Hand-over after the visit. The customer is a specialist maker of rehabilitation equipment that sells through medical dealers. They want a shoulder passive motion chair: the patient sits, and a motor-driven arm slowly raises and turns the operated arm while the healthy arm rests. 500 a year. It is a premium product; quality comes before price.

**Patient and motion**
- Seat load 1,500 N. Operated arm up to 9 kg. A 200 N push at the backrest's top edge.
- Raising: 40 to 160 degrees from hanging, in any plane from straight ahead to 75 degrees out to the side.
- Turning about the upper arm: 80 degrees each way.
- Speed 200 to 260 degrees a minute.
- Shoulder 450 to 630 mm above the seat; shoulder to elbow 250 to 300 mm; elbow to palm 320 to 410 mm. Seat height 430 to 530 mm.
- Left or right shoulder, changed over without tools.
- The arm must give way to resistance and must not drop in a power cut. The patient needs a stop within reach.

**Place and transport**
- Clinics and homes, dry, wiped with disinfectant.
- One person wheels it about. It comes apart by hand for a car, with no piece longer than 800 mm. Total mass 25 kg.

**Must fit**
- Mains 100 to 240 V through a C14 inlet, 33 W. IEC 60601-1.
- Patient card to ISO 7810, 85.6 x 54 x 0.76 mm.
- The dealers' headrest: flat stem 40 x 5 mm, held over at least 35 mm.

**The maker**
They weld tube, machine metal and upholster in small batches. They will pay for only a few simple moulds, and final assembly is two people with hand tools.

# The design

**1. What the shoulder drive must lift**

A 9 kg arm weighs 88 N. With the elbow bent and the upper arm fully extended, it acts 335 mm from the shoulder: 30 N m. The mechanism can also be set to within 6 degrees of straight. The load then sits about 415 + 190 + 40 = 645 mm out: 57 N m. The moving parts add an estimated 23 N m, so I size for 80 N m. Turning about the upper arm needs only about 5 N m.

**2. Three axes through one shoulder**

- A hand-set swivel, 155 mm from the seat's middle, chooses the plane of raising. It locks every 14 degrees, from 42 degrees across the body to 84 degrees outward. The plane stays fixed during a session, so a third motor would earn nothing.
- Drive A stands on a column 180 mm outboard, with its axis square to the column and within 8 mm of the shoulder's centre.
- A front rail brings drive B 190 mm back across. With the elbow joint square, B's axis runs along the upper arm and passes within 20 mm of the shoulder.

The alternative for turning is a geared ring round the upper arm. A freshly operated patient would have to thread the arm through it, so it loses.

**3. One drive, used twice**

A planetary head for 82 N m is ten times the rating of a 32 mm gearhead. It would also run backwards under load and need a brake. I use an 8 N m, 159:1 gearmotor followed by a single-start worm and a 27-tooth wheel.

- Speed: 2,750 / 159 / 27 = 0.64 rpm, or 230 degrees a minute.
- Torque: 8 x 27 x 0.39 worm efficiency = 84 N m. The current is cut there, and at 20 N m on drive B. Ratings are 82 and 15 N m.
- Holding: the lead angle is atan(1.6 / 20) = 4.6 degrees, so the worm locks while friction stays above 0.08.
- Worm thrust: 84 N m / 21.6 mm = 3.9 kN. While lifting, with about 0.45 kN of radial load, the double-row bearing sees 0.45 + 0.76 x 3.9 = 3.4 kN of its 3.75 kN static rating.
- The wheel is aluminium bronze, and the worm is case-hardened 16MnCr5.
- Two 16004 bearings, 30 mm apart, carry the 42CrMo4 output shaft. The worse one sees an estimated 3.4 kN of its 4.05 kN static rating at 82 N m.

**4. Fitting the patient**

Height and limb lengths are set once per patient, so hand levers on slit collars beat motors or gas springs. A 1.5 kN lever gives 2 x 0.15 x 1.5 kN = 450 N of grip, against about 150 N of column, mechanism and arm.

- The column is 30 x 25 x 2 mm aluminium with 360 mm of travel. At 84 N m, its weakest section, the stop screw's hole, sees about 70 MPa, and sideways load adds some 15.
- The upper arm slide is S355, 20 x 20 x 3 mm. With the elbow square it carries about 26 N m of twist. A stop slot through the wall would open the section, so the slot is blind. Its 0.8 mm floor sees 26,000 / (2 x 289 x 0.8) = 56 MPa.
- The forearm slide is aluminium, and its slot goes through.

**5. Left and right without a second mechanism**

Both uprights take the same 30 x 25 mm section, so column and armrest swap. The elbow joint swings through, the carrier turns 150 degrees and the cradle 210, which brings the cups upright again. They end 18 mm nearer the shoulder, and the upper arm slide makes that up. Mirrored arms would double the stock and the price.

**6. A frame that comes apart**

Two leg frames plug into the seat frame's cross tubes, and two pull pins hold them. A folding frame would need loaded hinges at each leg.

I size for 1,500 N spread across the front edge. The front tube then carries 1,500 x 422 / 218 = 2.9 kN, which bends it with 1.45 kN x 105 mm = 152 N m. At its screw holes that gives about 170 MPa, against 235 for S235.

The wheels hang 1 mm clear of the floor behind the runners, and take over when the chair is tipped by its handle.

**7. A backrest that must not slip**

200 N at 445 mm is 89 N m. A friction joint of 13.75 mm mean radius would need about 44 kN of clamping. Two hardened rings with 36 face teeth need far less. Flanks at 30 degrees would still take 90 / 0.01375 x tan(30 - 8.5 degrees) = 2.6 kN, nearly all that a hand can give, so they stand at 15: 90 / 0.01375 x tan(15 - 8.5 degrees) = 0.75 kN. A wing screw on a needle thrust bearing gives 2.8 kN at 2 N m, if its thread is greased to a friction of 0.12.

**8. Power, stop and cables**

A bought medical supply gives 24 V behind the seat. A four-pin coiled cable feeds the drives and a six-pin one the hand control, so the plugs cannot be swapped. The stop key drops the motor supply through its own latch, and only the start key restores it. The control is taken in the hand to set the treatment, and lies in a tray under the armrest during it. Its keys are at the cable's end, with the stop key in the first row and the start key in the last. So the stop key lies in front of the pad, under the healthy hand; with the display at that end, all keys would be hidden.

**Making, at 500 a year**

- Frame: sawn, bent and laser-cut steel, welded in jigs and powder coated. Lock-ring seats are bored after welding.
- Gear cases, lids and motor plates: milled or turned 6061-T6. Casting tools would not pay at 1,000 cases.
- Collars and control case: sawn from aluminium extrusions.
- Drive covers: ABS from two two-part moulds, with draft and no undercuts. The keymat needs one press tool.
- Cups: ABS sheet, laser-cut and bent hot.
- Pads: routed plywood, moulded foam, stretch vinyl.
- Bought: gearmotors, worm wheels, bearings, supply, inlet, levers, knobs.

**Assembly and service**

1. Weld and coat the frames, press in the lock rings, plug in the legs.
2. Hang the swivel arms on their pins and fit the latches.
3. Fit the electrics to the rear plate, earth it and screw it in.
4. Fit the seat and backrest.
5. Pin each empty gear case to its support, then fill it: shaft and wheel, lid, worm, motor, board, covers.
6. Insert armrest and column. Add levers, slides, elbow joint, cradle and cups, and plug in.

For service, the rear plate comes off with four screws. Cup and pad come off together as one spare.

**Check against the brief**

- Seat 1,500 N: the front tube holds by calculation; the whole chair is to be tested.
- Arm 9 kg: to be tested; the estimate is 80 of 82 N m. With the mechanism straight and fully extended, little is left for a stiff shoulder. Setting the elbow joint square frees 57 - 30 = 27 N m; how much such a shoulder needs is to be worked out before release.
- Raising 30 to 175 degrees from the column's line, which leans back 6, so at worst from 36 off plumb; turning 90 each way; 230 degrees a minute: met. Planes to 84 degrees outward: the range is met, but only in steps of 14. Is that fine enough for you?
- Shoulder height 349 to 709 mm: met. Shoulder to elbow 215 to 335 mm, or 197 to 317 on the left: met. Elbow to palm 290 to 460 mm: met. Seat about 450 mm at the rear and 490 at the front: met.
- Change of side without tools: met.
- Stop within reach: met with the control in its tray, where the stop key lies 27 mm clear of the pad's front edge. A control that is dropped hangs out of reach, so it stays in the tray during treatment.
- Taken apart by hand: met. Wheeled by one person: to be tested.
- Backrest 200 N: to be tested; it depends on a tightened wing screw, but 2 x 0.75 / 2.8 = 0.54 N m is enough.
- Giving way: not shown; the worms lock, so the controller must reverse the motor. Its software isn't in the model yet: it is to record the current of a first, watched run with each patient, and to reverse once a later run takes 15 N m more: 15 / 0.25 = 60 N at the elbow of a short arm. It must also reverse at the current limits, as an arm that needs over 84 - 15 = 69 N m meets the cut-out first. The cut-out alone would allow 84 / 0.25 = 336 N. On the way down both are higher, as the mechanism's weight adds to them: with all of its estimated 23 N m, the 60 N become (15 + 23) / 0.25 = 152 N. Holding in a power cut: to be tested.
- Longest piece, the column with the folded arm that stays cabled to it, 719 mm: met.
- Mass 25 kg: missed, at an estimated 28.5 kg. The steel frame and arm are the price of stiffness and simple welding. Would you accept that, or pay for more aluminium?
- 33 W: not shown, as the sum leaves nothing over; the boards' draw is to be worked out, and the whole measured. Both drives at their current limits would take 24 x 1.33 = 32 W before losses, or 36 W with a tenth lost. So the controller's software, still to come, must cap their sum at 1.1 A: 24 x 1.1 / 0.9 = 29 W, which leaves 4 W for the boards. Raising with 80 N m while turning with 5 takes 1.00 + 0.07 = 1.07 A.
- C14 and mains: met. Card: it enters a 57.5 mm slot; reading it is to be tested. Headrest stem held over 42 mm: met; two M6 screws hold its socket through the back board into tee nuts, as wood screws would find only 8 mm of plywood. IEC 60601-1: missed, for the finger trap named below; the rest of it, and wiping with disinfectant, are to be tested.
- Few simple moulds: two for the drive covers, one press tool for the keymat and three for the pads' foam. Do you count that as few?
- Final assembly by two people with hand tools: not shown; a trial build must tell which press fits, such as bearings and lock rings, need a bench press.
- Cost: not costed.

Weak spots:
- If the cups are blocked until the current cuts, an output bearing sees an estimated 5.6 kN, above its static rating. On the way down the worm's bearing then passes its own rating too. Before release, both places need bearings of a higher static rating, and a gear case with room for them.
- The gap between upper arm and column closes to about 1 mm at 30 degrees. It is an unguarded finger trap, with only the current limit and the stop key against it. A shorter range can't cure it: the gap passes 25 mm only near 55 degrees, and raising must start at 40. Still to be worked out is a guard that follows the arm from 30 to 175 degrees, on either side of the chair, without a trap of its own.
- Empty, with everything raised and swung back, the chair rocks onto its wheels at an estimated 3 degrees. They touch down 71 mm behind the glides, so even with its centre of mass 1 m up it tips over only at atan(tan 3 + 71 / 1,000) - 0.8 = 6 degrees, past the 5 of IEC 60601-1.

The model that follows still lacks the guard between upper arm and column, the stronger bearings and the controller's software. That holds up its release.

design.py (build123d, millimetres) builds the pieces and their assembly, and ends with product, the parts list, where each made piece names the folder of its shop programs. Its other words: bodies: what moves as one, the first standing still; joins: how the copies of a body hold; joints: a tree, each at 0 in the pose drawn; stops: copies that meet at the end of a range; couples: gears, screws, belts and cables; followers: pushed along until they touch; springs: their two ends; cables: drawn only; order: each copy with the way it comes from, and how far; show: about six seconds of the product at work; carries: the load of its use; yearly: how many are made in a year; spec: the ratings, loads, sizes and flows of such a product; drives: what moves each axis; tools: tool points with their payload. Part 1 of 5:

FILE: design.py
"""Shoulder passive motion chair: a plug-together tube chair with a two-motor arm and a healthy-arm rest."""

import math
from functools import cache

from build123d import *


# ---------------------------------------------------------------- pose
SWIVEL = 42  # the column stands this far forward of straight out
ELEVATION = 85.5  # drive A, from hanging straight down
ELBOW_OPEN = 12  # front rail, past square
UPPER_ARM = 318  # drive A to the elbow discs
FOREARM = 362  # drive B to the grip

# ---------------------------------------------------------------- leg frames, from the floor
LEG_X = 220
RUNNER_D, RUNNER_Z, RUNNER_FRONT, RUNNER_LENGTH = 40, 24, -433, 557
LEG_D, LEG_BEND, LEG_LEAN = 28, 70, 3
FRAME_WALL, RUNNER_WALL = 1.5, 1.2
FRONT_LEG_Y, REAR_LEG_Y = -349, 14
NOTCH_START = 13  # a notched leg is sawn this far from the runner's axis
MITRE_STOCK, MITRE_CUTTER = 14, 50  # and the bow this far past its corner
GLIDE_Y, GLIDE_PEG = (-354, 62), 6.2
CAP_HEAD, CAP_PRESS = 3, 0.04
AXLE_Y, AXLE_Z, AXLE_D = 156, 51, 18
AXLE_OUT, AXLE_SHOULDER = 7, 39  # outboard end and wheel shoulder, from the runner's axis
AXLE_LUG_T, AXLE_LUG_R, AXLE_LUG_FOOT = 8, 15, 70  # holds the wheel behind the runner's end, which so lifts clear when the chair is tipped
TONGUE_Y, TONGUE_W = 100, 18  # the lug's tongue passes through both walls of the runner, and is welded to each
TONGUE_SLOT, TONGUE_SLOT_R = (AXLE_LUG_T + 0.5, TONGUE_W + 2.5), 2
WHEEL_D, WHEEL_WIDTH, WHEEL_BORE = 100, 24, 12
STUB_D, STUB_WALL, STUB_REACH, STUB_START, STUB_HOLE, STUB_LEAD = 25, 1.5, 160, 5, 7, 0.8
LEG_PIN_X, LEG_PIN_D = 80, 6
BUFFER_X, RIVET_NUT_HEAD, RIVET_NUT_HOLE = 50, 1, {4: 6, 5: 7}

# ---------------------------------------------------------------- seat frame: origin midway between the swivels
SEAT_ORIGIN, SEAT_TILT = (0, -67, 376), 6
CROSS_D, CROSS_LENGTH, CROSS_Y, CROSS_Z = 30, 404, (-176, 42), -45
CROSS_WALLS = (2, 1.5)  # the front tube locates the leg frames; the rear one's play takes up the scatter of both weldments
BEARER_X, BEARER_W, BEARER_H, BEARER_FRONT, TUBE_R = 115, 30, 60, -248, 3
SEAT_SCREW_Y, DRIVER_HOLE = (-220, -40), 13
HOUSING_FRONT, HOUSING_W, HOUSING_DEPTH, HOUSING_TOP = 74, 260, 64, 117
SHEET, SHEET_R = 1.5, 1.5
HOUSING_H = HOUSING_TOP + BEARER_H / 2
PLATE_W, PLATE_H = HOUSING_W - 2 * SHEET - 0.8, HOUSING_H - 3.5  # rear plate
DRIP_LIP, DRIP_PLAY, CORNER_GAP = 12, 0.3, 0.1  # the top hangs down over the rear plate, and lies over the sides
PLATE_TAB, PLATE_FLOOR, PLATE_SCREW_Z, PLATE_SCREW_IN, PLATE_PILOT = 22, 61, (25, 120), 14, 2.8
POST_T, POST_DEPTH, POST_LUG, POST_FOOT, POST_WRAP = 6, 38, 34, (14, 3), 8  # carries the locking knuckle down to the bearer
POST_X = HOUSING_W / 2 - SHEET - SHEET_R - POST_T
BEAM, BEAM_X = (35, 15), (SHEET - HOUSING_W / 2, POST_X)  # under the top, where the back bars stop
SUPPLY_AT, SUPPLY_HOLES = (25, 88), (74, 62)  # on the rear plate
INLET_AT, INLET_CUT, INLET_SCREW = (98, 45), (27.5, 47.5), 20  # IEC 60320 C14 with switch and two fuses
EARTH_AT, HOUSING_EARTH_AT, TERMINAL_T, EARTH_WASHER = (98, 100), (100, 80), 0.75, 0.5
CHAIR_BOARD_AT, CHAIR_BOARD, CHAIR_BOARD_HOLES, STANDOFF = (-75, 88), (70, 60), (60, 50), 8
SOCKET_X, SOCKET_IN, SOCKET_HOLE = (-60, 45), 30, 16.2  # GX16 panel sockets
VENT, VENT_PITCH, VENT_COUNT, VENT_Z = (4, 22), 10, 13, 26
PCB, BOARD_HOLE = 1.6, 3.2

# ---------------------------------------------------------------- pads: width, height at the sides and in the middle, edge, ends
VINYL, PLY, BOARD_INSET = 1, 12, 5
SEAT_PAD = dict(width=456, high=(45, 47), edge=(34, 50, 40), front=(-300, -380, 24), rear=(62, 72, 60))
BACK_PAD = dict(width=272, high=(42, 32), edge=(20, 26, 26), front=(17, 17, 16), rear=(430, 445, 12))
REST_PAD = dict(width=134, high=(28, 30), edge=(18, 22, 22), front=(-325, -334, 22), rear=(20, 25, 18))
TEE_NUT_HOLE = 8

# ---------------------------------------------------------------- backrest: origin on its hinge
HINGE_D, HINGE_BORE, KNUCKLE_D = 30, 25.4, 32
HINGE_AT = (0, 80, HOUSING_TOP + KNUCKLE_D / 2)
HINGE_HALF, KNUCKLE_LENGTH, HINGE_GAP = 92, 42, 2.3
HINGE_END = HINGE_HALF + KNUCKLE_LENGTH
# A lean of 90 N m parts the teeth with 0.75 kN; with flanks at 30 degrees it would be 2.6 kN. On its needle thrust bearing the wing screw holds them shut with 2.8 kN at 2 N m.
HINGE_TEETH, HINGE_TOOTH, HINGE_FLANK, HINGE_RELEASE = 36, 0.8, 15, 2  # face teeth on two hardened rings lock the tilt every 10 degrees
LOCK_RING_D, LOCK_RING_T, LOCK_RING_BORE, LOCK_RING_RECESS = 31, 3, 16, (24, 1.3)  # thickness and recess from the middle of the teeth
LOCK_RING_SPIGOT, LOCK_RING_SEAT, KNURL_PRESS = 10, (25.6, 10.5), 0.08  # knurled, and pressed into seats that are bored after welding
TEETH_X = HINGE_HALF + LOCK_RING_T
LOCKING_LENGTH = HINGE_END - TEETH_X - LOCK_RING_T
THRUST_D, THRUST_H, THRUST_WASHER, THRUST_SEAT = 21, 4, 1, (21.2, 3.5)  # AXK 0821 between two AS 0821 washers
HINGE_AXLE_D, HINGE_CAP_D, HINGE_CAP_T, HINGE_CAP_SPIGOT = 25, 36, 5, 3
HINGE_AXLE_X, HINGE_STEP_X, HINGE_PIN_X = (-119, 129), 80, (-40, 0, 40)
FOLD, RECLINE = 94, 12
BAR_X, BAR_W, BAR_T, BAR_R, BAR_SCREW_Z = 77, 25, 10, 23, (70, 380)
BAR_SLOT, BAR_SLOT_Z = 11, (150, 355)
BAR_BACK = HINGE_D / 2 + BAR_T
BAR_TAIL = (KNUCKLE_D / 2 - BAR_BACK * math.sin(math.radians(RECLINE))) / math.cos(math.radians(RECLINE))  # meets the housing
HANDLE_Y, HANDLE_Z, HANDLE_D, HANDLE_LENGTH = 97, 459, 28, 178
BACK_PLY, GROOVE_PLAY = 18, 1
PANEL_W, PANEL_Z, PANEL_T, PANEL_R = 224, (28, 422), 1, 8
PANEL_SCREWS = [(x, z) for x in (-102, 0, 102) for z in (45, 200, 355)]
HEADREST_W, HEADREST_T, HEADREST_Z, HEADREST_SCREW_X = 45, 10, (385, 445), 13
HEADREST_SCREW_Z, HEADREST_KNOB_Z, WELD_NUT_H = 398, 420, 4

# ---------------------------------------------------------------- swivel arms: origin on the axis, x outward
SWIVEL_X, SWIVEL_REACH = 155, 180
SWIVEL_BACK, SWIVEL_FORWARD, SWIVEL_STEP = 84, 42, 14
ARM_W, ARM_H, ARM_WALL, ARM_START = 20, 40, 2, 11
HUB_D, PIVOT_D, BUSH_D, BUSH_FLANGE = 30, 16, 18, 1
DIAL_R, DIAL_T, PLATE_R = 75, 4, 40
DIAL_Z = ARM_H / 2 + BUSH_FLANGE + 0.15
DIAL_ROOT = SWIVEL_X - BEARER_X - BEARER_W / 2  # the plates' welded edge, from the axis
LOCK_R, LOCK_D, STEM_R, STEM_TOP, LATCH_TRAVEL = 62, 8, 120, 44, 5
LATCH_FROM, LATCH_TO, LATCH_W, LATCH_T, LOCK_NECK = 56, 150, 14, 3, 5
SPRING_D, SPRING_WIRE, SPRING_FREE, SPRING_COILS = 13, 1, 36, 7
SWIVEL_STOP_R, SPRING_PIN_D = 28, 5
UPRIGHT, UPRIGHT_Z, POST_R, POST_WALL = (35, 30), (-42, 205), 4, 2
GUIDE_SCREW_Z = -32
GUIDE_PAD_Z, GUIDE_PAD_D, GUIDE_PAD_HEAD = 160, 12, (15, 0.4)  # they still guide the column when its foot has left the screws

# ---------------------------------------------------------------- collars: tube that slides, tube that carries, length on each, and how far the lever's part reaches over the carrying tube
COLUMN = (30, 25)
OUTER_TUBE, INNER_TUBE = (25, 25), (20, 20)
COLUMN_COLLAR = dict(slides=COLUMN, carries=UPRIGHT, socket=20, guide=21, sleeve=0, corner=6)
TUBE_COLLAR = dict(slides=INNER_TUBE, carries=OUTER_TUBE, socket=29, guide=7, sleeve=14, corner=7, rib=(12, 2.5))  # the rib takes the stop screw
COLLAR_WALL, COLLAR_PLAY, COLLAR_R, EAR, EAR_W, SLIT = 4, 0.2, 3, 13, 24, 2
CROSS_SLIT, COLLAR_SOCKET_R = 1, 3.5  # the slit frees the guide from the socket, so that the lever can close it
JAW_PLAY, JAW_LAND = 0.9, 3  # the jaws are undercut where they lie over the carrying tube, up to a land at their root
LEVER_Z, CLAMP_SCREW_Z = 11, -8  # from the cross slit
OVERLAP = 40  # of slide and tube at full length
DOG_D, DOG_LENGTH, DOG_THREAD, DOG_PLAY = 4, 5, 6, 0.2  # the stop screw's point pins the collar to its tube, and runs in a slot of the slide
DOG_Z = CLAMP_SCREW_Z - TUBE_COLLAR["sleeve"]  # from the tube's end
COLLAR_TOP = UPRIGHT_Z[1] + COLUMN_COLLAR["guide"]

# ---------------------------------------------------------------- column and healthy-arm rest
SHOULDER_Z, COLUMN_FOOT, COLUMN_TRAVEL = 426, -242, 360
TICK_PITCH, TICK_COUNT, TICK_FIRST, TICK_X, TICK_LENGTH, TICK_DEPTH = 10, 49, COLLAR_TOP - COLUMN_TRAVEL, 2, 8, 0.3
STOP_SCREW_Z = COLLAR_TOP + 4.5
ADAPTER_TOP, ADAPTER_LENGTH, ADAPTER_PINS, ADAPTER_PLAY, ADAPTER_BAR = 50, 42, (60, 82), 0.2, 32  # from drive A's axis
REST_POST_Z, REST_PLATE_T, REST_TRAVEL = (-39, 266), 10, 150
REST_PLATE, REST_SCREWS = (50, -200, 18), [(x, y) for x in (-17, 17) for y in (-185, -30)]
REST_Z = REST_POST_Z[1] + REST_PLATE_T
HOLDER_W, HOLDER_H, HOLDER_FRONT, HOLDER_BACK, HOLDER_WALL = 87, 40, -384, -222, 30
HOLDER_FLANGE, HOLDER_FLANGE_FRONT, HOLDER_NOSE, HOLDER_SCREW_Y = 18, -315, 30, (-285, -240)
HOLDER_SCREW_X = HOLDER_W / 2 + 10

# ---------------------------------------------------------------- programmer: origin in its middle, keys up, cable toward -y
CASE_W, CASE_H, CASE_R, CASE_WALL, CASE_LENGTH = 76, 28, 6, 2, 149
PORTS, PORT_D, PORT_HOLE, CASE_CORNER = [(-34, 0), (34, 0)], 6.4, 2.4, (6, 7)
END_W, END_H, END_R, END_T, END_POCKET, END_EDGE, END_PLAY = 82, 34, 9, 11, 3, 1.5, 0.3
CAP_SCREW = (3.2, 6, 3)  # hole, and its counterbore's diameter and depth
PROGRAMMER_LENGTH = CASE_LENGTH + 2 * (END_T - END_POCKET)
HAND_BOARD, HAND_BOARD_Z, BOARD_NOTCH = (71.6, 148.6), 3.2, (14, 4)  # notched for the barb of the bend guard
KEY, KEY_X, KEY_FIRST, KEY_PITCH, KEY_ROWS, KEY_PLAY = (17, 9), 16, -57.5, 15.5, 6, 0.3  # the first row, with the stop key, lies in front of the armrest's pad
KEYS = [(x, KEY_FIRST + row * KEY_PITCH) for x in (-KEY_X, KEY_X) for row in range(KEY_ROWS)]
SWITCH_H, SWITCH_GAP, MAT_T, MAT_W = 5, 0.33, 1, 58
WINDOW, WINDOW_R, WINDOW_Y = (54, 14), 3, 42
BUSH_HOLE, CARD_SLOT, CARD_Z = 10, (57.5, 3.4), -1.5  # for an ISO 7810 ID-1 card, 54 wide

# ---------------------------------------------------------------- drives: z along the output axis toward the label, barrel toward -x
HEAD_R, HEAD_HALF, HEAD_DRAFT, DOME_TOP, LABEL_SEAT, LABEL_D, LABEL_T, LABEL_DEPTH = 48, 27, 2, 34, 39, 33, 0.5, 0.7
BARREL_R, BARREL_LENGTH, BARREL_Y, BARREL_NOSE, SUPPORT_Y, SUPPORT_D = 23, 150, 28.5, 5, -7.5, 20
SLEEVE_Y, SLEEVE_D, SLEEVE_COLLAR, SLEEVE_X = -28, 9, 11.5, (-42, -28)
COVER_WALL, LIP_H, LIP_PLAY, BOSS_DRAFT, SERVICE_HOLE = 2.2, 1.5, 0.2, 0.75, 14
COVER_SCREWS = [((37, -10), 14), ((-4, -38), 14), ((-140, BARREL_Y), 7)]  # where, and the height at which the covers' bosses meet
MOUNT_SCREWS = [(-16.5, -23), (24.5, -14.5)]
WELL_D, BOSS_D, PILOT_D, PILOT_DEPTH = 6.4, 6.4, 2.4, 13
# The wheel is throated, so that it bears on the worm along lines. By DIN 3996, at 82 N m: root shear 72 MPa of 128 allowed, flank pressure 710 MPa of 745.
MODULE, TEETH, PRESSURE_ANGLE, BACKLASH, FACE, WHEEL_OUTSIDE, WORM_PITCH_D = 1.6, 27, 20, 0.12, 17, 47.5, 20  # lead angle 4.6 degrees: it locks itself
WHEEL_PITCH_D, LEAD = MODULE * TEETH, math.pi * MODULE
CENTRES = (WHEEL_PITCH_D + WORM_PITCH_D) / 2
WORM_D, WORM_ROOT, WORM_HALF, WORM_BEVEL, WORM_SHANK = WORM_PITCH_D + 2 * MODULE, WORM_PITCH_D - 2.5 * MODULE, 11.2, 2.6, 15
WORM_GAP = LEAD / 2 - 2.5 * MODULE * math.tan(math.radians(PRESSURE_ANGLE))  # at the root
OUTPUT_BEARING, TIP_BEARING = (20, 42, 8), (8, 12, 8)  # 16004, HK0808; the output bearings carry the overhung arm as well as the wheel
WORM_BEARING = (12, 28, 12)
OUTPUT_BEARING_Z, WORM_BEARING_X, TIP_X, BEARING_PRESS = (-21, 9), -34, 13.3, 0.01
SHIM, WORM_WASHER, END_FLOAT = 0.2, 0.5, 0.05  # shims and washer are picked to leave this much
OUTPUT_SEAT, TIP_SEAT = OUTPUT_BEARING[1] - BEARING_PRESS, TIP_BEARING[1] - 2 * BEARING_PRESS  # N7, R7
CASE_HALF, CASE_ROUND, CASE_TOP, CASE_BEVEL, CASE_BOSS, CASE_BOTTOM = 16, 32.5, 47.5, 9.5, 46, -23.5
CASE_FACE, CASE_NOSE = -39, [(30, 0), (30, 33), (23, 38.5)]  # the face for motor and support, and the corners at the worm's tip
SOCKET_SIZE, SOCKET_DEPTH, SOCKET_BLOCK, SOCKET_PLAY = (24, 18), 13, -22, 0.04  # the support's tenon slips in: its flats and shoulder bring the pin holes in line
SUPPORT_HEAD, SUPPORT_SHOULDER, NECK_R = 26, 1.5, 2
CROSS_PIN_X, CROSS_PIN_Y = -32, (-7, 7)  # either side of the support's axis, so that they take the drive's torque as a couple
CAVITY_D, CAVITY_FLOOR, SHOULDER_D, TUNNEL_D, TUNNEL_END = 48.5, -11.5, 35, 25, 9
LID_FACE, LID_T, LID_SPIGOT, LID_RECESS, CASE_THREAD = 14, 5, 4, 66, 7.5
LID_SCREWS, BOARD_SCREWS = [(27, 9), (-27, 9), (0, -28.5)], [(0, 26), (-21, -15), (21, -15)]
DRIVE_BOARD_D, SENSOR_HOLE, SPACER = 60, 5, 2
DRIVE_BOARD_Z = LID_FACE + LID_T + SPACER
MOTOR_D, GEARHEAD_L, MOTOR_L, MOTOR_PILOT, MOTOR_PCD = 32, 43, 45, 19, 26
MOTOR_SHAFT, MOTOR_FLAT, MOTOR_SHAFT_L, PLATE_SCREWS = 8, 7, 17, [(15, -10.5), (12, 0), (15, 10.5)]
MOTOR_PLATE, MOTOR_PLATE_T, MOTOR_SPIGOT, MOTOR_SPIGOT_BORE, MOTOR_SPIGOT_NOTCH = (40, 30), 5, 3, 22, 8
WHEEL_SEAT, WHEEL_HUB, WHEEL_Z, KEY_SIZE, KEY_DEPTH = 20, 29, (-11, OUTPUT_BEARING_Z[1]), (6, 18), (3.5, 2.8)  # DIN 6885 key; the hub lies between the shaft's collar and the upper bearing
SQUARE, SQUARE_ROUND, SQUARE_KEY, SQUARE_PLAY, SHAFT_THREAD, SENSOR_SHAFT, SENSOR_FLAT = 13, 17, 2, 0.04, 14.5, 4, 3.5  # one corner of the square is cut, so that the lever fits one way only
# The sensor is at mid-travel when the flat faces its wiper's pad, on +y. Lever A runs from 210 to 355 degrees and lever B from -90 to 90:
# the sensor's 27 degree gap lies at 150, and stays 46 degrees from both.
FLAT_LEAD = 120  # of the sensor's flat and the keyway, ahead of the lever
LEVER_FACE, LEVER_T, LEVER_W, LEVER_R, LEVER_SPACER_D, LEVER_WASHER_T = -29, 10, 25, 15, 24, 3
LEVER_A_REACH, LEVER_B_REACH = 64, 54.5  # to the inside of the cross leg
LEVER_A_TIP, LEVER_B_TIP = 16, 22  # past the middle of the drive
PLANETARY, MOTOR_RPM, GEARHEAD_TORQUE = 159, 2750, 8
DRIVE_TORQUE = {"elevation": (82, 84), "rotation": (15, 20)}  # rated, and where each board's own comparator cuts the current

# ---------------------------------------------------------------- upper arm and elbow joint
ARM_TUBE_END, UPPER_ARM_MIN, UPPER_ARM_MAX = 239, 295, 415
ARM_SLIDE_WALL, ARM_GROOVE = 3, 2.2  # the stop's slot is blind here, so that the section stays closed against the twist of the arm
PLUG_HEAD, PLUG_SPIGOT, PLUG_PIN_D, PLUG_PIN_Z = 4.5, 16, 3, 8  # guide plugs
ARM_TUBE_START = LEVER_A_REACH + LEVER_T
DISC_D, DISC_T, DISC_EDGE, DISC_GAP, FRICTION_T, LUG_END, LUG_W, LUG_H = 80, 14, 1, 1, 1, 46, 30, 24
LUG_SEAT, LUG_PLAY = 2, 0.1  # slide, rail and discs are steel; seats in the lugs set them in line for the weld all round
RECESS_R, RECESS_W, RECESS_FLOOR = 22, 14, 10.5  # curved recesses lighten the discs from their inner faces; one is the stop pin's groove
FRICTION_BORE = 2 * RECESS_R + RECESS_W
ELBOW_PILOT, ELBOW_PILOT_H, NUT_RECESS = 24, 9.5, (16, 4)  # in the pilot lies a nut, fast on the knob's stud, that lifts the upper disc
ELBOW_STOP_D, ELBOW_STOP_SEAT, ELBOW_STOP_H, CLIP_AT, CLIP_THREAD = 6, 9, 7, (18, -14), 9
INDEX_R, INDEX_D, INDEX_STEP, INDEX_SEAT, INDEX_H, ELBOW_RELEASE = 33, 4, 12, 7, 3, 3  # two pins lock the elbow
LUG_FLOOR = LUG_END - LUG_SEAT
ARM_SLIDE_LENGTH = UPPER_ARM_MAX - LUG_FLOOR - ARM_TUBE_END + OVERLAP
RAIL = 190  # elbow discs to drive B

# ---------------------------------------------------------------- forearm support: origin in drive B, x along the forearm, y to the patient
TURN_Y, TURN_Z, TURN_D, LINK_T, TURN_FACE = -9, -58, 22, 8, 82
LINK_X = LEVER_B_REACH + LEVER_T
# To change sides, the carrier swings under to its mirror place, and the cradle is turned upright on the carrier's other eye.
CARRIER_W, CARRIER_D, CARRIER_SLOPE, TURN_STUD, STUD_THREAD, CRADLE_LUG_T, STUD_HEAD = 18, 18, 15, 8, 14, 16, (14, 2)
EYE_RINGS, EYE_RING, EYE_RING_CUTTER, EYE_RING_FROM = (3.5, 7, 10.5), (0.6, 0.3), 16, 75  # three fine grooves round the first eye; width and depth; they end so many degrees from the bar
SIDE_SWING = 180 - 2 * CARRIER_SLOPE
CARRIER_SWING, CRADLE_SWING = 180, 360 - SIDE_SWING
TURN_STOP_R, TURN_STOP_D, TURN_STOP_SEAT, TURN_STOP_H, TURN_GROOVE, TURN_RELEASE = 7.5, 4, 9.5, 6.5, 3, 3.8  # at each eye two pins run in a groove, and drop into holes
FOREARM_Y, FOREARM_Z, FOREARM_TUBE, FOREARM_MIN, FOREARM_MAX = 80, -53, (-60, 159), 290, 460
GRIP_D, GRIP_LENGTH, GRIP_R, GRIP_RUN, GRIP_RISE, GRIP_TILT = 30, 110, 12, 66, 38, 8
ROD_D, ROD_IN, ROD_ANGLE, ROD_BEND, END_PLATE_T, GRIP_PIN_DEPTH = 8, 20, 42, 28, 2, 23
ROD_PLAY = 0.1  # the rods lie between two prongs of the end plate, and are pinned through them
FOREARM_SLIDE_LENGTH = FOREARM_MAX - GRIP_RUN - FOREARM_TUBE[1] + OVERLAP
CUP_RAIL, CUP_RAIL_X, CUP_WASHER, CUP_T, CUP_PAD = (30, 6), (-20, 120), 1.5, 4, 3
CUP_Z = FOREARM_Z + OUTER_TUBE[1] / 2 + CUP_RAIL[1] + CUP_WASHER
CUP_X, CUP_LENGTH, CUP_FLAT, CUP_R, CUP_ANGLE, CUP_FLANK, CUP_TOP = 112, 106, 30, 30, 55, 25, 58
CUP_SCREWS, ELBOW_SCREWS = ([(x, y) for x in places for y in (-8, 8)] for places in ((75, 110), (-8, 17)))
PAD_HOLE = 10  # over each screw, so that a cup comes off with its closed-cell pad, as one spare
ELBOW_CUP_W, ELBOW_CUP_X, ELBOW_CUP_FLAT, ELBOW_CUP_R, ELBOW_CUP_ANGLE, ELBOW_CUP_WALL = 94, -20, 55, 45, 100, 42
ELBOW_CUP_CORNERS = (20, 40)
STRAP_W, STRAP_T, STRAP_KNEE, STRAP_ARCH, STRAP_TURN = 50, 1.5, 6, 56, 88
STRAP_SLOT, SLOT_TOP = (52, 6.5), 12.5  # in both flanks of cup and pad; the strap runs under the forearm, and is pulled out to be washed
LOOP_WIRE, LOOP_PITCH, HOOK_ARC, LAP_FOLD, LAP_GAP = 3, 17, 20, 40, 0.1  # the strap goes through its wire loop and back onto itself; tape and fold in degrees

INSIDE_R = 5.5  # milled inside corners
LEAD_IN = 0.5  # at the mouths of press and close fits
DOWEL_PRESS = 0.02  # their seats are reamed this much under size
CLEAR = {3: 3.4, 4: 4.5, 5: 5.5, 6: 6.6, 8: 9}  # clearance holes, ISO 273
PITCH = {3: 0.5, 4: 0.7, 5: 0.8, 6: 1, 8: 1.25}
BASE = (Align.CENTER, Align.CENTER, Align.MIN)
X, Y, Z = Vector(1, 0, 0), Vector(0, 1, 0), Vector(0, 0, 1)


# ================================================================ shared features
def sin(degrees):
    return math.sin(math.radians(degrees))


def cos(degrees):
    return math.cos(math.radians(degrees))


def tan(degrees):
    return math.tan(math.radians(degrees))


def polar(radius, degrees):
    return radius * cos(degrees), radius * sin(degrees)


def facing(point, axis):
    """A place at point whose z points along axis."""
    return Location(Plane(origin=point, z_dir=axis))


def bore(d, point, along, depth):
    """Cuts a round hole from point into the piece that is being built."""
    with Locations(facing(point, along)):
        Cylinder(d / 2, depth, align=BASE, mode=Mode.SUBTRACT)


def cross_bore(d, point, along, length=200):
    bore(d, Vector(point) - along * (length / 2), along, length)


def countersink(size, point, along, depth):
    """Clearance hole and seat for an ISO 10642 screw."""
    bore(CLEAR[size], point, along, depth)
    with Locations(facing(point, along)):
        Cone(1.12 * size, size / 2, 0.62 * size, align=BASE, mode=Mode.SUBTRACT)


def lead_in(d, point, along):
    """Chamfers the mouth of a round hole."""
    with Locations(facing(point, along)):
        Cone(d / 2 + LEAD_IN, d / 2 - LEAD_IN, 2 * LEAD_IN, align=BASE, mode=Mode.SUBTRACT)


def tick(start, end, up):
    """Engraves one line of a scale with a 90 degree point."""
    start, end = Vector(start), Vector(end)
    with BuildSketch(Plane(origin=start, x_dir=up, z_dir=end - start)) as vee:
        Polygon((-TICK_DEPTH, 0), (TICK_DEPTH, 2 * TICK_DEPTH), (TICK_DEPTH, -2 * TICK_DEPTH), align=None)
    extrude(vee.sketch, amount=(end - start).length, dir=end - start, mode=Mode.SUBTRACT)


def turn(profile, mode=Mode.ADD):
    """Revolves (radius, z) points about z."""
    with BuildSketch(Plane.XZ) as half:
        Polygon(*profile, align=None)
    revolve(half.sketch, Axis.Z, mode=mode)


def round_tube(d, wall, start, end, plane=Plane.XY):
    with BuildSketch(plane.offset(start)) as ring:
        Circle(d / 2)
        Circle(d / 2 - wall, mode=Mode.SUBTRACT)
    extrude(ring.sketch, amount=end - start)


def box_tube(size, wall, corner, start, end, plane=Plane.XY):
    with BuildSketch(plane.offset(start)) as section:
        RectangleRounded(*size, corner)
        RectangleRounded(size[0] - 2 * wall, size[1] - 2 * wall, corner - wall, mode=Mode.SUBTRACT)
    extrude(section.sketch, amount=end - start)


def strip_faces(start, heading, steps, t):
    """For each step of a bent strip and each of its faces: start, middle, end, and whether it is bent."""
    point, faces = Vector(*start), []
    for step in steps:
        left = Vector(*polar(1, heading + 90))
        if isinstance(step, tuple):
            radius, angle = step
            centre = point + left * (radius + t if angle > 0 else -radius)
            move = lambda p, share: centre + (p - centre).rotate(Axis.Z, angle * share)
            heading += angle
        else:
            move = lambda p, share: p + Vector(*polar(step * share, heading))
        faces.append([(p, move(p, 0.5), move(p, 1), isinstance(step, tuple)) for p in (point, point + left * t)])
        point = faces[-1][0][2]
    return faces


def strip(start, heading, steps, t):
    """Section of a bent strip. It follows one face from start; the metal lies to the left.
    A step is a length, or (inside radius, angle), with a positive angle to the left."""
    faces = strip_faces(start, heading, steps, t)
    with BuildSketch() as section:
        with BuildLine():
            for a, middle, b, bent in (side for face in faces for side in face):
                if bent:
                    ThreePointArc(a, middle, b)
                else:
                    Line(a, b)
            Line(faces[0][0][0], faces[0][1][0])
            Line(faces[-1][0][2], faces[-1][1][2])
        make_face()
    return section.sketch


def round_inside(outline, keep=lambda corner: False):
    """Gives the inside corners of the sketch that is being built the radius that a cutter leaves."""
    face = outline.face()
    solid = lambda corner: sum(face.is_inside(Vector(corner.X, corner.Y) + polar(0.3, angle + 5)) for angle in range(0, 360, 10))
    fillet([corner for corner in face.outer_wire().vertices() if solid(corner) > 19 and not keep(corner)], INSIDE_R)


def arc_slot(radius, start, sweep, width):
    """A curved slot with round ends, from the angle start."""
    with BuildSketch() as slot:
        SlotArc(Edge.make_circle(radius, start_angle=start, end_angle=start + sweep), width)
    return slot.sketch


# ================================================================ leg frames
def rail_height(y):
    """Height over the runner of the top rail's axis, which slopes with the seat."""
    return SEAT_ORIGIN[2] + CROSS_Z / cos(SEAT_TILT) - (y - SEAT_ORIGIN[1]) * tan(SEAT_TILT) - RUNNER_Z


FRONT_LEG = rail_height(FRONT_LEG_Y) / (cos(LEG_LEAN) + sin(LEG_LEAN) * tan(SEAT_TILT))  # runner's axis to the corner
TOP_RAIL = (REAR_LEG_Y - FRONT_LEG_Y - FRONT_LEG * sin(LEG_LEAN)) / cos(SEAT_TILT)
REAR_LEG = rail_height(REAR_LEG_Y)
MITRE = (90 - SEAT_TILT) / 2
MITRE_NORMAL = Vector(0, sin(MITRE), -cos(MITRE))  # out of the bow, into the rear leg
BOW_CORNER = Vector(0, REAR_LEG_Y - FRONT_LEG_Y, REAR_LEG)


def tongue_slot():
    with BuildSketch() as slot:
        with Locations((0, TONGUE_Y - RUNNER_FRONT)):
            RectangleRounded(*TONGUE_SLOT, TONGUE_SLOT_R)
    return slot.sketch


@cache
def make_runner():
    with BuildPart() as runner:
        round_tube(RUNNER_D, RUNNER_WALL, -RUNNER_LENGTH, 0, Plane.XZ)
        for y in GLIDE_Y:
            bore(GLIDE_PEG, (0, y - RUNNER_FRONT, 0), -Z, RUNNER_D)
        extrude(tongue_slot(), amount=RUNNER_D, both=True, mode=Mode.SUBTRACT)
    return runner.part


@cache
def make_leg_bow():
    leg, rail = Vector(0, sin(LEG_LEAN), cos(LEG_LEAN)), Vector(0, cos(SEAT_TILT), -sin(SEAT_TILT))
    with BuildPart() as bow:
        with BuildLine() as path:
            FilletPolyline(leg * NOTCH_START, leg * FRONT_LEG, BOW_CORNER + rail * MITRE_STOCK, radius=LEG_BEND)
        with BuildSketch(Plane(origin=leg * NOTCH_START, x_dir=X, z_dir=leg)):
            Circle(LEG_D / 2)
            Circle(LEG_D / 2 - FRAME_WALL, mode=Mode.SUBTRACT)
        sweep(path=path.line)
        cross_bore(RUNNER_D, (0, 0, 0), Y)
        bore(MITRE_CUTTER, BOW_CORNER, MITRE_NORMAL, LEG_D)
    return bow.part


@cache
def make_rear_leg():
    with BuildPart() as leg:
        round_tube(LEG_D, FRAME_WALL, NOTCH_START, REAR_LEG + MITRE_STOCK)
        cross_bore(RUNNER_D, (0, 0, 0), Y)
        bore(MITRE_CUTTER, (0, 0, REAR_LEG), -MITRE_NORMAL, LEG_D)
    return leg.part


@cache
def make_leg_stub():
    with BuildPart() as stub:
        round_tube(STUB_D, STUB_WALL, STUB_START, STUB_REACH, Plane.YZ)
        chamfer(stub.edges().group_by(Axis.X)[-1].sort_by(SortBy.LENGTH)[-1], STUB_LEAD)
        cross_bore(LEG_D, (0, 0, 0), Y)
        cross_bore(STUB_HOLE, (LEG_X - LEG_PIN_X, 0, 0), Y)
    return stub.part


AXLE_END, AXLE_THREAD = AXLE_SHOULDER + WHEEL_WIDTH + 0.4, 14
WHEEL_AXLE = [(0, -AXLE_OUT), (AXLE_D / 2 - 1, -AXLE_OUT), (AXLE_D / 2, 1 - AXLE_OUT), (AXLE_D / 2, AXLE_SHOULDER), (WHEEL_BORE / 2 - 0.1, AXLE_SHOULDER),
              (WHEEL_BORE / 2 - 0.1, AXLE_END - 0.5), (WHEEL_BORE / 2 - 0.6, AXLE_END), (0, AXLE_END)]


@cache
def make_wheel_axle():
    with BuildPart() as axle:
        turn(WHEEL_AXLE)
        bore(6, (0, 0, AXLE_END), -Z, AXLE_THREAD)
    return axle.part


@cache
def make_axle_lug():
    """Origin on the axle, x toward the rear; it stands on the runner, and its tongue ends flush with the runner's underside."""
    foot = RUNNER_Z + RUNNER_D / 2 - AXLE_Z
    with BuildPart() as lug:
        with BuildSketch():
            Polygon((-AXLE_LUG_FOOT, foot), (0, foot), (0, AXLE_LUG_R), (-AXLE_LUG_FOOT / 2, AXLE_LUG_R), (-AXLE_LUG_FOOT, foot + 5), align=None)
            with Locations((TONGUE_Y - AXLE_Y, foot)):
                Rectangle(TONGUE_W, RUNNER_D, align=(Align.CENTER, Align.MAX))
            Circle(AXLE_LUG_R)
            Circle(AXLE_D / 2 + 0.1, mode=Mode.SUBTRACT)
        extrude(amount=AXLE_LUG_T)
    return lug.part


# ================================================================ seat frame
def make_cross_tube(wall=CROSS_WALLS[1]):
    with BuildPart() as tube:
        round_tube(CROSS_D, wall, -CROSS_LENGTH / 2, CROSS_LENGTH / 2, Plane.YZ)
    return tube.part


def make_front_cross_tube():
    with BuildPart() as tube:
        add(make_cross_tube(CROSS_WALLS[0]))
        for side in (-1, 1):
            cross_bore(LEG_PIN_D + 0.2, (side * LEG_PIN_X, 0, 0), Y)
        for x in (-BUFFER_X, 0, BUFFER_X):
            bore(RIVET_NUT_HOLE[5], (x, 0, 0), -Z, CROSS_D)
    return tube.part


@cache
def make_seat_bearer():
    with BuildPart() as bearer:
        box_tube((BEARER_W, BEARER_H), FRAME_WALL, TUBE_R, -HOUSING_FRONT, -BEARER_FRONT, Plane.XZ)
        for y in SEAT_SCREW_Y:
            bore(CLEAR[6], (0, y, 0), Z, BEARER_H)
            bore(DRIVER_HOLE, (0, y, 0), -Z, BEARER_H)
    return bearer.part


DIAL_ANGLES = range(-SWIVEL_BACK, SWIVEL_BACK + 1, SWIVEL_STEP)
DIAL_TICK = (DIAL_R - 7, DIAL_R - 1.5)


def swivel_plate(radius):
    with BuildSketch() as plate:
        Circle(radius)
        split(bisect_by=Plane.YZ.offset(-DIAL_ROOT), keep=Keep.TOP)
        Circle(PIVOT_D / 2 + 0.1, mode=Mode.SUBTRACT)
    return plate.sketch


@cache
def make_dial():
    with BuildPart() as dial:
        extrude(swivel_plate(DIAL_R), amount=DIAL_T)
        with Locations(*[polar(LOCK_R, angle) for angle in DIAL_ANGLES]):
            Hole(LOCK_D / 2 + 0.2)
        for angle in DIAL_ANGLES:
            tick(*[(*polar(r, angle), DIAL_T) for r in DIAL_TICK], Z)
    return dial.part


@cache
def make_swivel_plate():
    with BuildPart() as plate:
        extrude(swivel_plate(PLATE_R), amount=DIAL_T)
        extrude(arc_slot(SWIVEL_STOP_R, -SWIVEL_FORWARD, SWIVEL_FORWARD + SWIVEL_BACK, SPRING_PIN_D + 0.3), amount=DIAL_T, mode=Mode.SUBTRACT)
    return plate.part


BEND = SHEET + SHEET_R  # what a bend takes from each outside size
POST_NOTCH = (POST_T + 0.3, POST_LUG + 0.3)


def flange(point, along, out, length, steps):
    """Folds a flange on the edge that starts at point, on the underside of a sheet; it rises toward +z."""
    plane = Plane(origin=point, x_dir=out, z_dir=out.cross(Z))
    extrude(plane * strip((0, 0), 0, steps, SHEET), amount=length, dir=along)


HOUSING_SIDE = [(SHEET_R, 90), HOUSING_DEPTH - BEND]
HOUSING_ROOF = [(SHEET_R, 90), HOUSING_DEPTH + DRIP_PLAY + SHEET - 2 * BEND, (SHEET_R, 90), DRIP_LIP - BEND]


def make_housing():
    """Lies on its front wall; y is up in the chair."""
    half, top = HOUSING_W / 2 - BEND, HOUSING_H - BEND
    with BuildPart() as housing:
        Box(2 * half, top, SHEET, align=(Align.CENTER, Align.MIN, Align.MIN))
        flange((-half, top, 0), X, Y, 2 * half, HOUSING_ROOF)
        for side in (-1, 1):
            flange((side * half, 0, 0), Y, X * side, top, HOUSING_SIDE)
            with Locations((side * (HOUSING_W - SHEET) / 2, top, BEND)):  # closed corners
                Box(SHEET, SHEET_R - CORNER_GAP, HOUSING_SIDE[1], align=(Align.CENTER, Align.MIN, Align.MIN))
        with Locations((0, HOUSING_H, BEND)):
            Box(HOUSING_W, SHEET, HOUSING_ROOF[1], align=(Align.CENTER, Align.MAX, Align.MIN))
        for y in PLATE_SCREW_Z:
            cross_bore(4, (0, y, HOUSING_DEPTH - PLATE_SCREW_IN), X, 2 * HOUSING_W)
        with Locations((-half, top)):
            Box(POST_NOTCH[0], BEND, POST_NOTCH[1], align=Align.MIN, mode=Mode.SUBTRACT)
    return housing.part


def make_housing_beam():
    with BuildPart() as beam:
        box_tube(BEAM, FRAME_WALL, TUBE_R, *BEAM_X, Plane.YZ)
    return beam.part


def make_hinge_post():
    """Stands inside the housing, with x toward the rear; its lug passes through the top and cradles the locking knuckle."""
    axis, ceiling = Vector(HINGE_AT[1] - HOUSING_FRONT, HOUSING_H + KNUCKLE_D / 2), HOUSING_H - SHEET
    with BuildPart() as post:
        with BuildSketch():
            Polygon((SHEET, POST_FOOT[1]), POST_FOOT, (POST_DEPTH, BEARER_H), (POST_DEPTH, ceiling), (POST_LUG, ceiling), (POST_LUG, HOUSING_H),
                    axis + (KNUCKLE_D / 2 + 2, POST_WRAP), axis + (0, POST_WRAP), (SHEET, axis.Y), align=None)
            with Locations(axis):
                Circle(KNUCKLE_D / 2, mode=Mode.SUBTRACT)
        extrude(amount=POST_T)
    return post.part


def grid(centre, size):
    return [(centre[0] + i * size[0] / 2, centre[1] + j * size[1] / 2) for i in (-1, 1) for j in (-1, 1)]


def rear_plate_holes():
    with BuildSketch() as holes:
        with Locations(*grid(SUPPLY_AT, SUPPLY_HOLES), *[(INLET_AT[0] + side * INLET_SCREW, INLET_AT[1]) for side in (-1, 1)]):
            Circle(CLEAR[3] / 2)
        with Locations(*grid(CHAIR_BOARD_AT, CHAIR_BOARD_HOLES)):
            Circle(4.2 / 2)  # self-clinching standoffs
        with Locations(INLET_AT):
            RectangleRounded(*INLET_CUT, 1.5)
        with Locations((0, VENT_Z)):
            with GridLocations(VENT_PITCH, 0, VENT_COUNT, 1):
                SlotOverall(VENT[1], VENT[0], rotation=90)
    return holes.sketch


def make_rear_plate():
    """Lies on its rear wall; y is up in the chair."""
    half = PLATE_W / 2 - BEND
    with BuildPart() as plate:
        with Locations((0, BEND)):
            Box(2 * half, PLATE_H - BEND, SHEET, align=(Align.CENTER, Align.MIN, Align.MIN))
        flange((-half, BEND, 0), X, -Y, 2 * half, [(SHEET_R, 90), PLATE_FLOOR - BEND])
        for side in (-1, 1):
            flange((side * half, BEND, 0), Y, X * side, PLATE_H - BEND, [(SHEET_R, 90), PLATE_TAB - BEND])
        extrude(rear_plate_holes(), amount=SHEET, mode=Mode.SUBTRACT)
        for y in PLATE_SCREW_Z:
            cross_bore(PLATE_PILOT, (0, y, PLATE_SCREW_IN), X, 2 * PLATE_W)
        for x in SOCKET_X:
            bore(SOCKET_HOLE, (x, 0, SOCKET_IN), Y, SHEET)
    return plate.part


# ================================================================ upholstery
def cushion(width, high, edge, front, rear, inset=0, floor=0):
    """A pad on z = 0, lofted across x. high: at the sides and in the middle; edge: how far the side, front and rear
    roll in; front, rear: y at the corners and in the middle, and the corner's radius."""
    half, roll, steps = width / 2 - inset, edge[0] - inset, 6
    flat = half - roll
    count = max(round(flat / (roll / 3)), 4)
    rows = [(flat * k / count, 1) for k in range(count)] + [(flat + roll * sin(86 * k / steps), cos(86 * k / steps)) for k in range(steps + 1)]
    with BuildPart() as pad:
        for x, share in [(-x, share) for x, share in rows[:0:-1]] + rows:
            hollow = cos(90 * min(abs(x) / flat, 1)) ** 2
            top = PLY + (high[0] + (high[1] - high[0]) * hollow - inset - PLY) * share
            ends = []
            for (corner, middle, radius), way in ((front, 1), (rear, -1)):
                radius -= inset
                past = max(abs(x) - half + radius, 0)
                ends.append(middle + (corner - middle) * (2 * x / width) ** 2 + way * (inset + radius - math.sqrt(radius**2 - past**2)))
            (y0, y1), (a, b), knee = ends, (edge[1] - inset, edge[2] - inset), PLY + 0.6 * (top - PLY)
            with BuildSketch(Plane.YZ.offset(x)):
                with BuildLine():
                    Polyline((y1, PLY), (y1, floor), (y0, floor), (y0, PLY))
                    Bezier((y0, PLY), (y0, knee), (y0 + 0.4 * a, top), (y0 + a, top))
                    Line((y0 + a, top), (y1 - b, top))
                    Bezier((y1 - b, top), (y1 - 0.4 * b, top), (y1, knee), (y1, PLY))
                make_face()
        loft()
    return pad.part


def board_outline(width, front, rear, **_):
    half = width / 2 - BOARD_INSET
    with BuildSketch() as outline:
        with BuildLine():
            for (corner, middle, _), way in ((front, 1), (rear, -1)):
                a, b = (-half, corner + way * BOARD_INSET), (half, corner + way * BOARD_INSET)
                if corner == middle:
                    Line(a, b)
                else:
                    ThreePointArc(a, (0, middle + way * BOARD_INSET), b)
            for x in (-half, half):
                Line((x, front[0] + BOARD_INSET), (x, rear[0] - BOARD_INSET))
        make_face()
        fillet(outline.vertices().group_by(Axis.Y)[0], front[2] * (2 if front[0] != front[1] else 1))
        fillet(outline.vertices().group_by(Axis.Y)[-1], rear[2])
    return outline.sketch


def foam(pad, board_top=PLY):
    with BuildPart() as part:
        add(cushion(**pad, inset=VINYL))
        extrude(board_outline(**pad), amount=board_top, dir=Z, mode=Mode.SUBTRACT)
    return part.part


def cover(pad):
    """Vinyl, drawn over the foam and down round the board's edge."""
    with BuildPart() as part:
        add(cushion(**pad))
        add(cushion(**pad, inset=VINYL, floor=-1), mode=Mode.SUBTRACT)
    return part.part


SEAT_SCREWS = [(x, y) for x in (-BEARER_X, BEARER_X) for y in SEAT_SCREW_Y]
BACK_SCREWS = [(x, z) for x in (-BAR_X, BAR_X) for z in BAR_SCREW_Z]
HEADREST_SCREWS = [(x, HEADREST_SCREW_Z) for x in (-HEADREST_SCREW_X, HEADREST_SCREW_X)]
HOLDER_SCREWS = [(x, y) for x in (-HOLDER_SCREW_X, HOLDER_SCREW_X) for y in HOLDER_SCREW_Y]
WOOD_PILOT = 2.5


def make_seat_board():
    with BuildPart() as board:
        extrude(board_outline(**SEAT_PAD), amount=PLY, dir=Z)
        with Locations(*SEAT_SCREWS):
            Hole(TEE_NUT_HOLE / 2)
    return board.part


def make_seat_foam():
    return foam(SEAT_PAD)


def make_seat_cover():
    return cover(SEAT_PAD)


def back_grooves():
    with BuildSketch() as grooves:
        for x, width, start in ((-BAR_X, BAR_W, 0), (BAR_X, BAR_W, 0), (0, HEADREST_W, HEADREST_Z[0] - 6)):
            with Locations((x, start)):
                RectangleRounded(width + GROOVE_PLAY, HANDLE_Z - start, 6, align=(Align.CENTER, Align.MIN))
    return grooves.sketch


def make_back_board():
    """The bars and the headrest socket lie in grooves in its back, below z = 0."""
    with BuildPart() as board:
        extrude(board_outline(**BACK_PAD).moved(Pos(0, 0, -BAR_T)), amount=BACK_PLY, dir=Z)
        extrude(back_grooves(), amount=BAR_T, dir=-Z, mode=Mode.SUBTRACT)
        with Locations(*BACK_SCREWS, *HEADREST_SCREWS):
            Hole(TEE_NUT_HOLE / 2)
        for x, y in PANEL_SCREWS:
            cross_bore(WOOD_PILOT, (x, y, 0), Z)
    return board.part


def make_back_foam():
    return foam(BACK_PAD, BACK_PLY - BAR_T)


def make_back_cover():
    return cover(BACK_PAD)


def make_armrest_board():
    with BuildPart() as board:
        extrude(board_outline(**REST_PAD), amount=PLY, dir=Z)
        with Locations(*REST_SCREWS, *HOLDER_SCREWS):
            Hole(WOOD_PILOT / 2)
    return board.part


def make_armrest_foam():
    return foam(REST_PAD)


def make_armrest_cover():
    return cover(REST_PAD)


# ================================================================ backrest
def make_hinge_knuckle():
    with BuildPart() as knuckle:
        round_tube(KNUCKLE_D, (KNUCKLE_D - HINGE_BORE) / 2, 0, KNUCKLE_LENGTH)
    return knuckle.part


TOOTH_SLOPE = tan(math.degrees(math.asin(tan(90 / HINGE_TEETH) / tan(HINGE_FLANK))))  # the gaps' flanks run to the middle of the joint
TOOTH_RUN, HINGE_PITCH = (LOCK_RING_RECESS[0] / 2 - 1.5, LOCK_RING_D / 2 + 1.5), 360 / HINGE_TEETH
LOCK_RING_FOOT, KNURL_R = -LOCK_RING_T - LOCK_RING_SPIGOT, (LOCK_RING_SEAT[0] + KNURL_PRESS) / 2
LOCK_RING = [(0, LOCK_RING_FOOT), (KNURL_R - LEAD_IN, LOCK_RING_FOOT), (KNURL_R, LOCK_RING_FOOT + LEAD_IN), (KNURL_R, -LOCK_RING_T), (LOCK_RING_D / 2, -LOCK_RING_T),
             (LOCK_RING_D / 2, HINGE_TOOTH), (0, HINGE_TOOTH)]
LOCK_RING_CORNERS = [(round(KNURL_R, 2), -LOCK_RING_T), (LOCK_RING_RECESS[0] / 2, -LOCK_RING_RECESS[1])]  # rounded for the quench

@cache
def make_lock_ring():
    """Its radial teeth lie about z = 0, with a gap on +x."""
    low, high = 0.9, 5 * HINGE_TOOTH  # the gap's flat root and its top, from the line in which the flanks would meet
    with BuildPart() as lock:
        turn(LOCK_RING)
        Hole(LOCK_RING_BORE / 2)
        bore(LOCK_RING_RECESS[0], (0, 0, -LOCK_RING_RECESS[1]), Z, LOCK_RING_T)
        fillet(lock.edges().filter_by(GeomType.CIRCLE).filter_by(lambda edge: (round(edge.radius, 2), round(edge.arc_center.Z, 2)) in LOCK_RING_CORNERS), LEAD_IN)
        lead_in(LOCK_RING_BORE, (0, 0, LOCK_RING_FOOT), Z)
        lead_in(LOCK_RING_BORE, (0, 0, -LOCK_RING_RECESS[1]), -Z)
        with BuildSketch(Plane(origin=(TOOTH_RUN[0], 0, -TOOTH_SLOPE * TOOTH_RUN[0]), x_dir=Y, z_dir=(1, 0, -TOOTH_SLOPE))) as vee:
            Polygon(*[(side * up * tan(HINGE_FLANK), up) for side, up in ((-1, low), (1, low), (1, high), (-1, high))], align=None)
        gap = extrude(vee.sketch, amount=TOOTH_RUN[1] - TOOTH_RUN[0], mode=Mode.PRIVATE)
        with PolarLocations(0, HINGE_TEETH):
            add(gap, mode=Mode.SUBTRACT)
    return lock.part


def ring_seat(z):
    """Cuts the seat of a lock ring into a tube's upper end."""
    bore(LOCK_RING_SEAT[0], (0, 0, z), -Z, LOCK_RING_SEAT[1])
    lead_in(LOCK_RING_SEAT[0], (0, 0, z), -Z)


def make_locking_knuckle():
    with BuildPart() as knuckle:
        round_tube(KNUCKLE_D, (KNUCKLE_D - HINGE_BORE) / 2, 0, LOCKING_LENGTH)
        ring_seat(LOCKING_LENGTH)
    return knuckle.part


def make_hinge_tube():
    with BuildPart() as tube:
        round_tube(HINGE_D, (HINGE_D - HINGE_BORE) / 2, HINGE_GAP - HINGE_HALF, HINGE_HALF)
        ring_seat(HINGE_HALF)
        for x in HINGE_PIN_X:
            bore(SPRING_PIN_D, (0, 0, x), X, HINGE_D)
    return tube.part


def chamfered_bar(d, start, end, edge=0.5):
    return [(0, start), (d / 2 - edge, start), (d / 2, start + edge), (d / 2, end - edge), (d / 2 - edge, end), (0, end)]


HINGE_JOURNAL, HINGE_THREAD = LOCK_RING_BORE - 0.2, 20
HINGE_AXLE = chamfered_bar(HINGE_AXLE_D, HINGE_AXLE_X[0], HINGE_STEP_X, 1)[:5] + [(HINGE_JOURNAL / 2, HINGE_STEP_X)] + chamfered_bar(HINGE_JOURNAL, *HINGE_AXLE_X, 1)[3:]
HINGE_CAP = [(0, -HINGE_CAP_SPIGOT), (HINGE_AXLE_D / 2 - 0.5, -HINGE_CAP_SPIGOT), (HINGE_AXLE_D / 2, 0.5 - HINGE_CAP_SPIGOT), (HINGE_AXLE_D / 2, 0), (HINGE_CAP_D / 2, 0),
             (HINGE_CAP_D / 2, HINGE_CAP_T - 2), (HINGE_CAP_D / 2 - 3, HINGE_CAP_T), (0, HINGE_CAP_T)]


def make_hinge_axle():
    """Pinned in the hinge tube, so that the wing screw draws that tube's ring into the knuckle's. Its thin end passes through both."""
    with BuildPart() as axle:
        turn(HINGE_AXLE)
        for x in HINGE_PIN_X:
            cross_bore(SPRING_PIN_D, (0, 0, x), X)
        bore(8, (0, 0, HINGE_AXLE_X[1]), -Z, HINGE_THREAD)
    return axle.part


def make_hinge_cap():
    with BuildPart() as cap:
        turn(HINGE_CAP)
        Hole(CLEAR[8] / 2)
        bore(THRUST_SEAT[0], (0, 0, HINGE_CAP_T), -Z, THRUST_SEAT[1])
    return cap.part


BAR_RISE = HANDLE_Z - BAR_T / 2 - BAR_R + BAR_TAIL
BAR_POST = HANDLE_Y - HANDLE_D / 2 - BAR_BACK - BAR_R


def back_bar_slot():
    with BuildSketch() as slot:
        SlotCenterPoint((sum(BAR_SLOT_Z) / 2, 0), (BAR_SLOT_Z[0], 0), BAR_SLOT)
    return slot.sketch


@cache
def make_back_bar():
    """Runs up along x from the hinge, and turns back along z to the handle."""
    with BuildPart() as bar:
        extrude(Plane.XZ * strip((-BAR_TAIL, 0), 0, [BAR_RISE, (BAR_R, 90), BAR_POST], BAR_T), amount=BAR_W / 2, both=True)
        extrude(back_bar_slot(), amount=BAR_T, mode=Mode.SUBTRACT)
        for x in BAR_SCREW_Z:
            countersink(6, (x, 0, BAR_T), -Z, BAR_T)
    return bar.part


def make_handle():
    with BuildPart() as handle:
        round_tube(HANDLE_D, FRAME_WALL, 0, HANDLE_LENGTH)
    return handle.part


def make_back_panel():
    with BuildPart() as panel:
        with BuildSketch():
            with Locations((0, PANEL_Z[0])):
                RectangleRounded(PANEL_W, PANEL_Z[1] - PANEL_Z[0], PANEL_R, align=(Align.CENTER, Align.MIN))
            with Locations((0, HEADREST_Z[0] - 2)):
                RectangleRounded(HEADREST_W + 2, PANEL_Z[1], 2, align=(Align.CENTER, Align.MIN), mode=Mode.SUBTRACT)
            with Locations(*PANEL_SCREWS):
                Circle(2, mode=Mode.SUBTRACT)
        extrude(amount=PANEL_T)
    return panel.part


def make_headrest_socket():
    with BuildPart() as socket:
        box_tube((HEADREST_W, HEADREST_T), ARM_WALL, TUBE_R, -HEADREST_Z[1], -HEADREST_Z[0], Plane.XZ)
        for x, y in HEADREST_SCREWS:
            bore(CLEAR[6], (x, y, 0), Z, HEADREST_T)
            bore(11.5, (x, y, 0), -Z, HEADREST_T)  # lets the screw's head in
        bore(CLEAR[5], (0, HEADREST_KNOB_Z, 0), -Z, HEADREST_T)
    return socket.part


# ================================================================ swivel arms
@cache
def make_swivel_hub():
    with BuildPart() as hub:
        turn(chamfered_bar(HUB_D, -ARM_H / 2, ARM_H / 2, 0.3))
        Hole(BUSH_D / 2)
        for side in (-1, 1):
            lead_in(BUSH_D, (0, 0, side * ARM_H / 2), -Z * side)
    return hub.part


ARM_END = SWIVEL_REACH - UPRIGHT[0] / 2


@cache
def make_swivel_arm():
    with BuildPart() as arm:
        box_tube((ARM_W, ARM_H), ARM_WALL, TUBE_R, ARM_START, ARM_END, Plane.YZ)
        cross_bore(HUB_D, (0, 0, 0), Z)
        cross_bore(SPRING_PIN_D, (SWIVEL_STOP_R, 0, 0), Z)
        for x in (LOCK_R, STEM_R):
            cross_bore(LOCK_D + 0.1, (x, 0, 0), Z)
    return arm.part


@cache
def make_upright():
    with BuildPart() as upright:
        box_tube(UPRIGHT, POST_WALL, POST_R, *UPRIGHT_Z)
        cross_bore(5, (0, 0, GUIDE_SCREW_Z), Y)
        cross_bore(GUIDE_PAD_D, (0, 0, GUIDE_PAD_Z), Y)
    return upright.part


PAD_SEAT = GUIDE_PAD_D / 2 + 0.04
GUIDE_PAD = [(0, POST_WALL), (PAD_SEAT - 0.4, POST_WALL), (PAD_SEAT, POST_WALL - 0.4), (PAD_SEAT, 0), (GUIDE_PAD_HEAD[0] / 2, 0), (GUIDE_PAD_HEAD[0] / 2, -GUIDE_PAD_HEAD[1]), (0, -GUIDE_PAD_HEAD[1])]


@cache
def make_guide_pad():
    """Pressed into the upright's wall from inside."""
    with BuildPart() as pad:
        turn(GUIDE_PAD)
    return pad.part


PIVOT_GRIP = 2 * (DIAL_Z + DIAL_T)
PIVOT_GROOVE = (15.2, -PIVOT_GRIP - 1.3, 1.3)  # DIN 471 ring: diameter, z, width
PIVOT_PIN = [(0, -PIVOT_GRIP - 3.5), (PIVOT_D / 2 - 0.8, -PIVOT_GRIP - 3.5), (PIVOT_D / 2 - 0.03, -PIVOT_GRIP - 2.7), (PIVOT_D / 2 - 0.03, 0), (11, 0), (11, 2), (10.5, 2.5), (0, 2.5)]


def groove(d, z, width, outside=40):
    turn([(d / 2, z), (outside / 2, z), (outside / 2, z + width), (d / 2, z + width)], Mode.SUBTRACT)


@cache
def make_pivot_pin():
    with BuildPart() as pin:
        turn(PIVOT_PIN)
        groove(*PIVOT_GROOVE)
    return pin.part


@cache
def make_latch_bar():
    """Screwed under the stem; its fork takes the lock pin by the neck."""
    with BuildPart() as bar:
        with BuildSketch():
            with Locations((LATCH_FROM, 0)):
                RectangleRounded(LATCH_TO - LATCH_FROM, LATCH_W, 3, align=(Align.MIN, Align.CENTER))
            SlotCenterPoint((LATCH_FROM, 0), (LOCK_R, 0), LOCK_NECK + 0.3, mode=Mode.SUBTRACT)
        extrude(amount=LATCH_T)
        countersink(3, (STEM_R, 0, 0), Z, LATCH_T)
    return bar.part


LOCK_LENGTH = ARM_H + LATCH_TRAVEL
LOCK_PIN, LOCK_GROOVE = chamfered_bar(LOCK_D, -LATCH_T - 1.7, LOCK_LENGTH), (LOCK_NECK, -LATCH_T - 0.1, LATCH_T + 0.15)
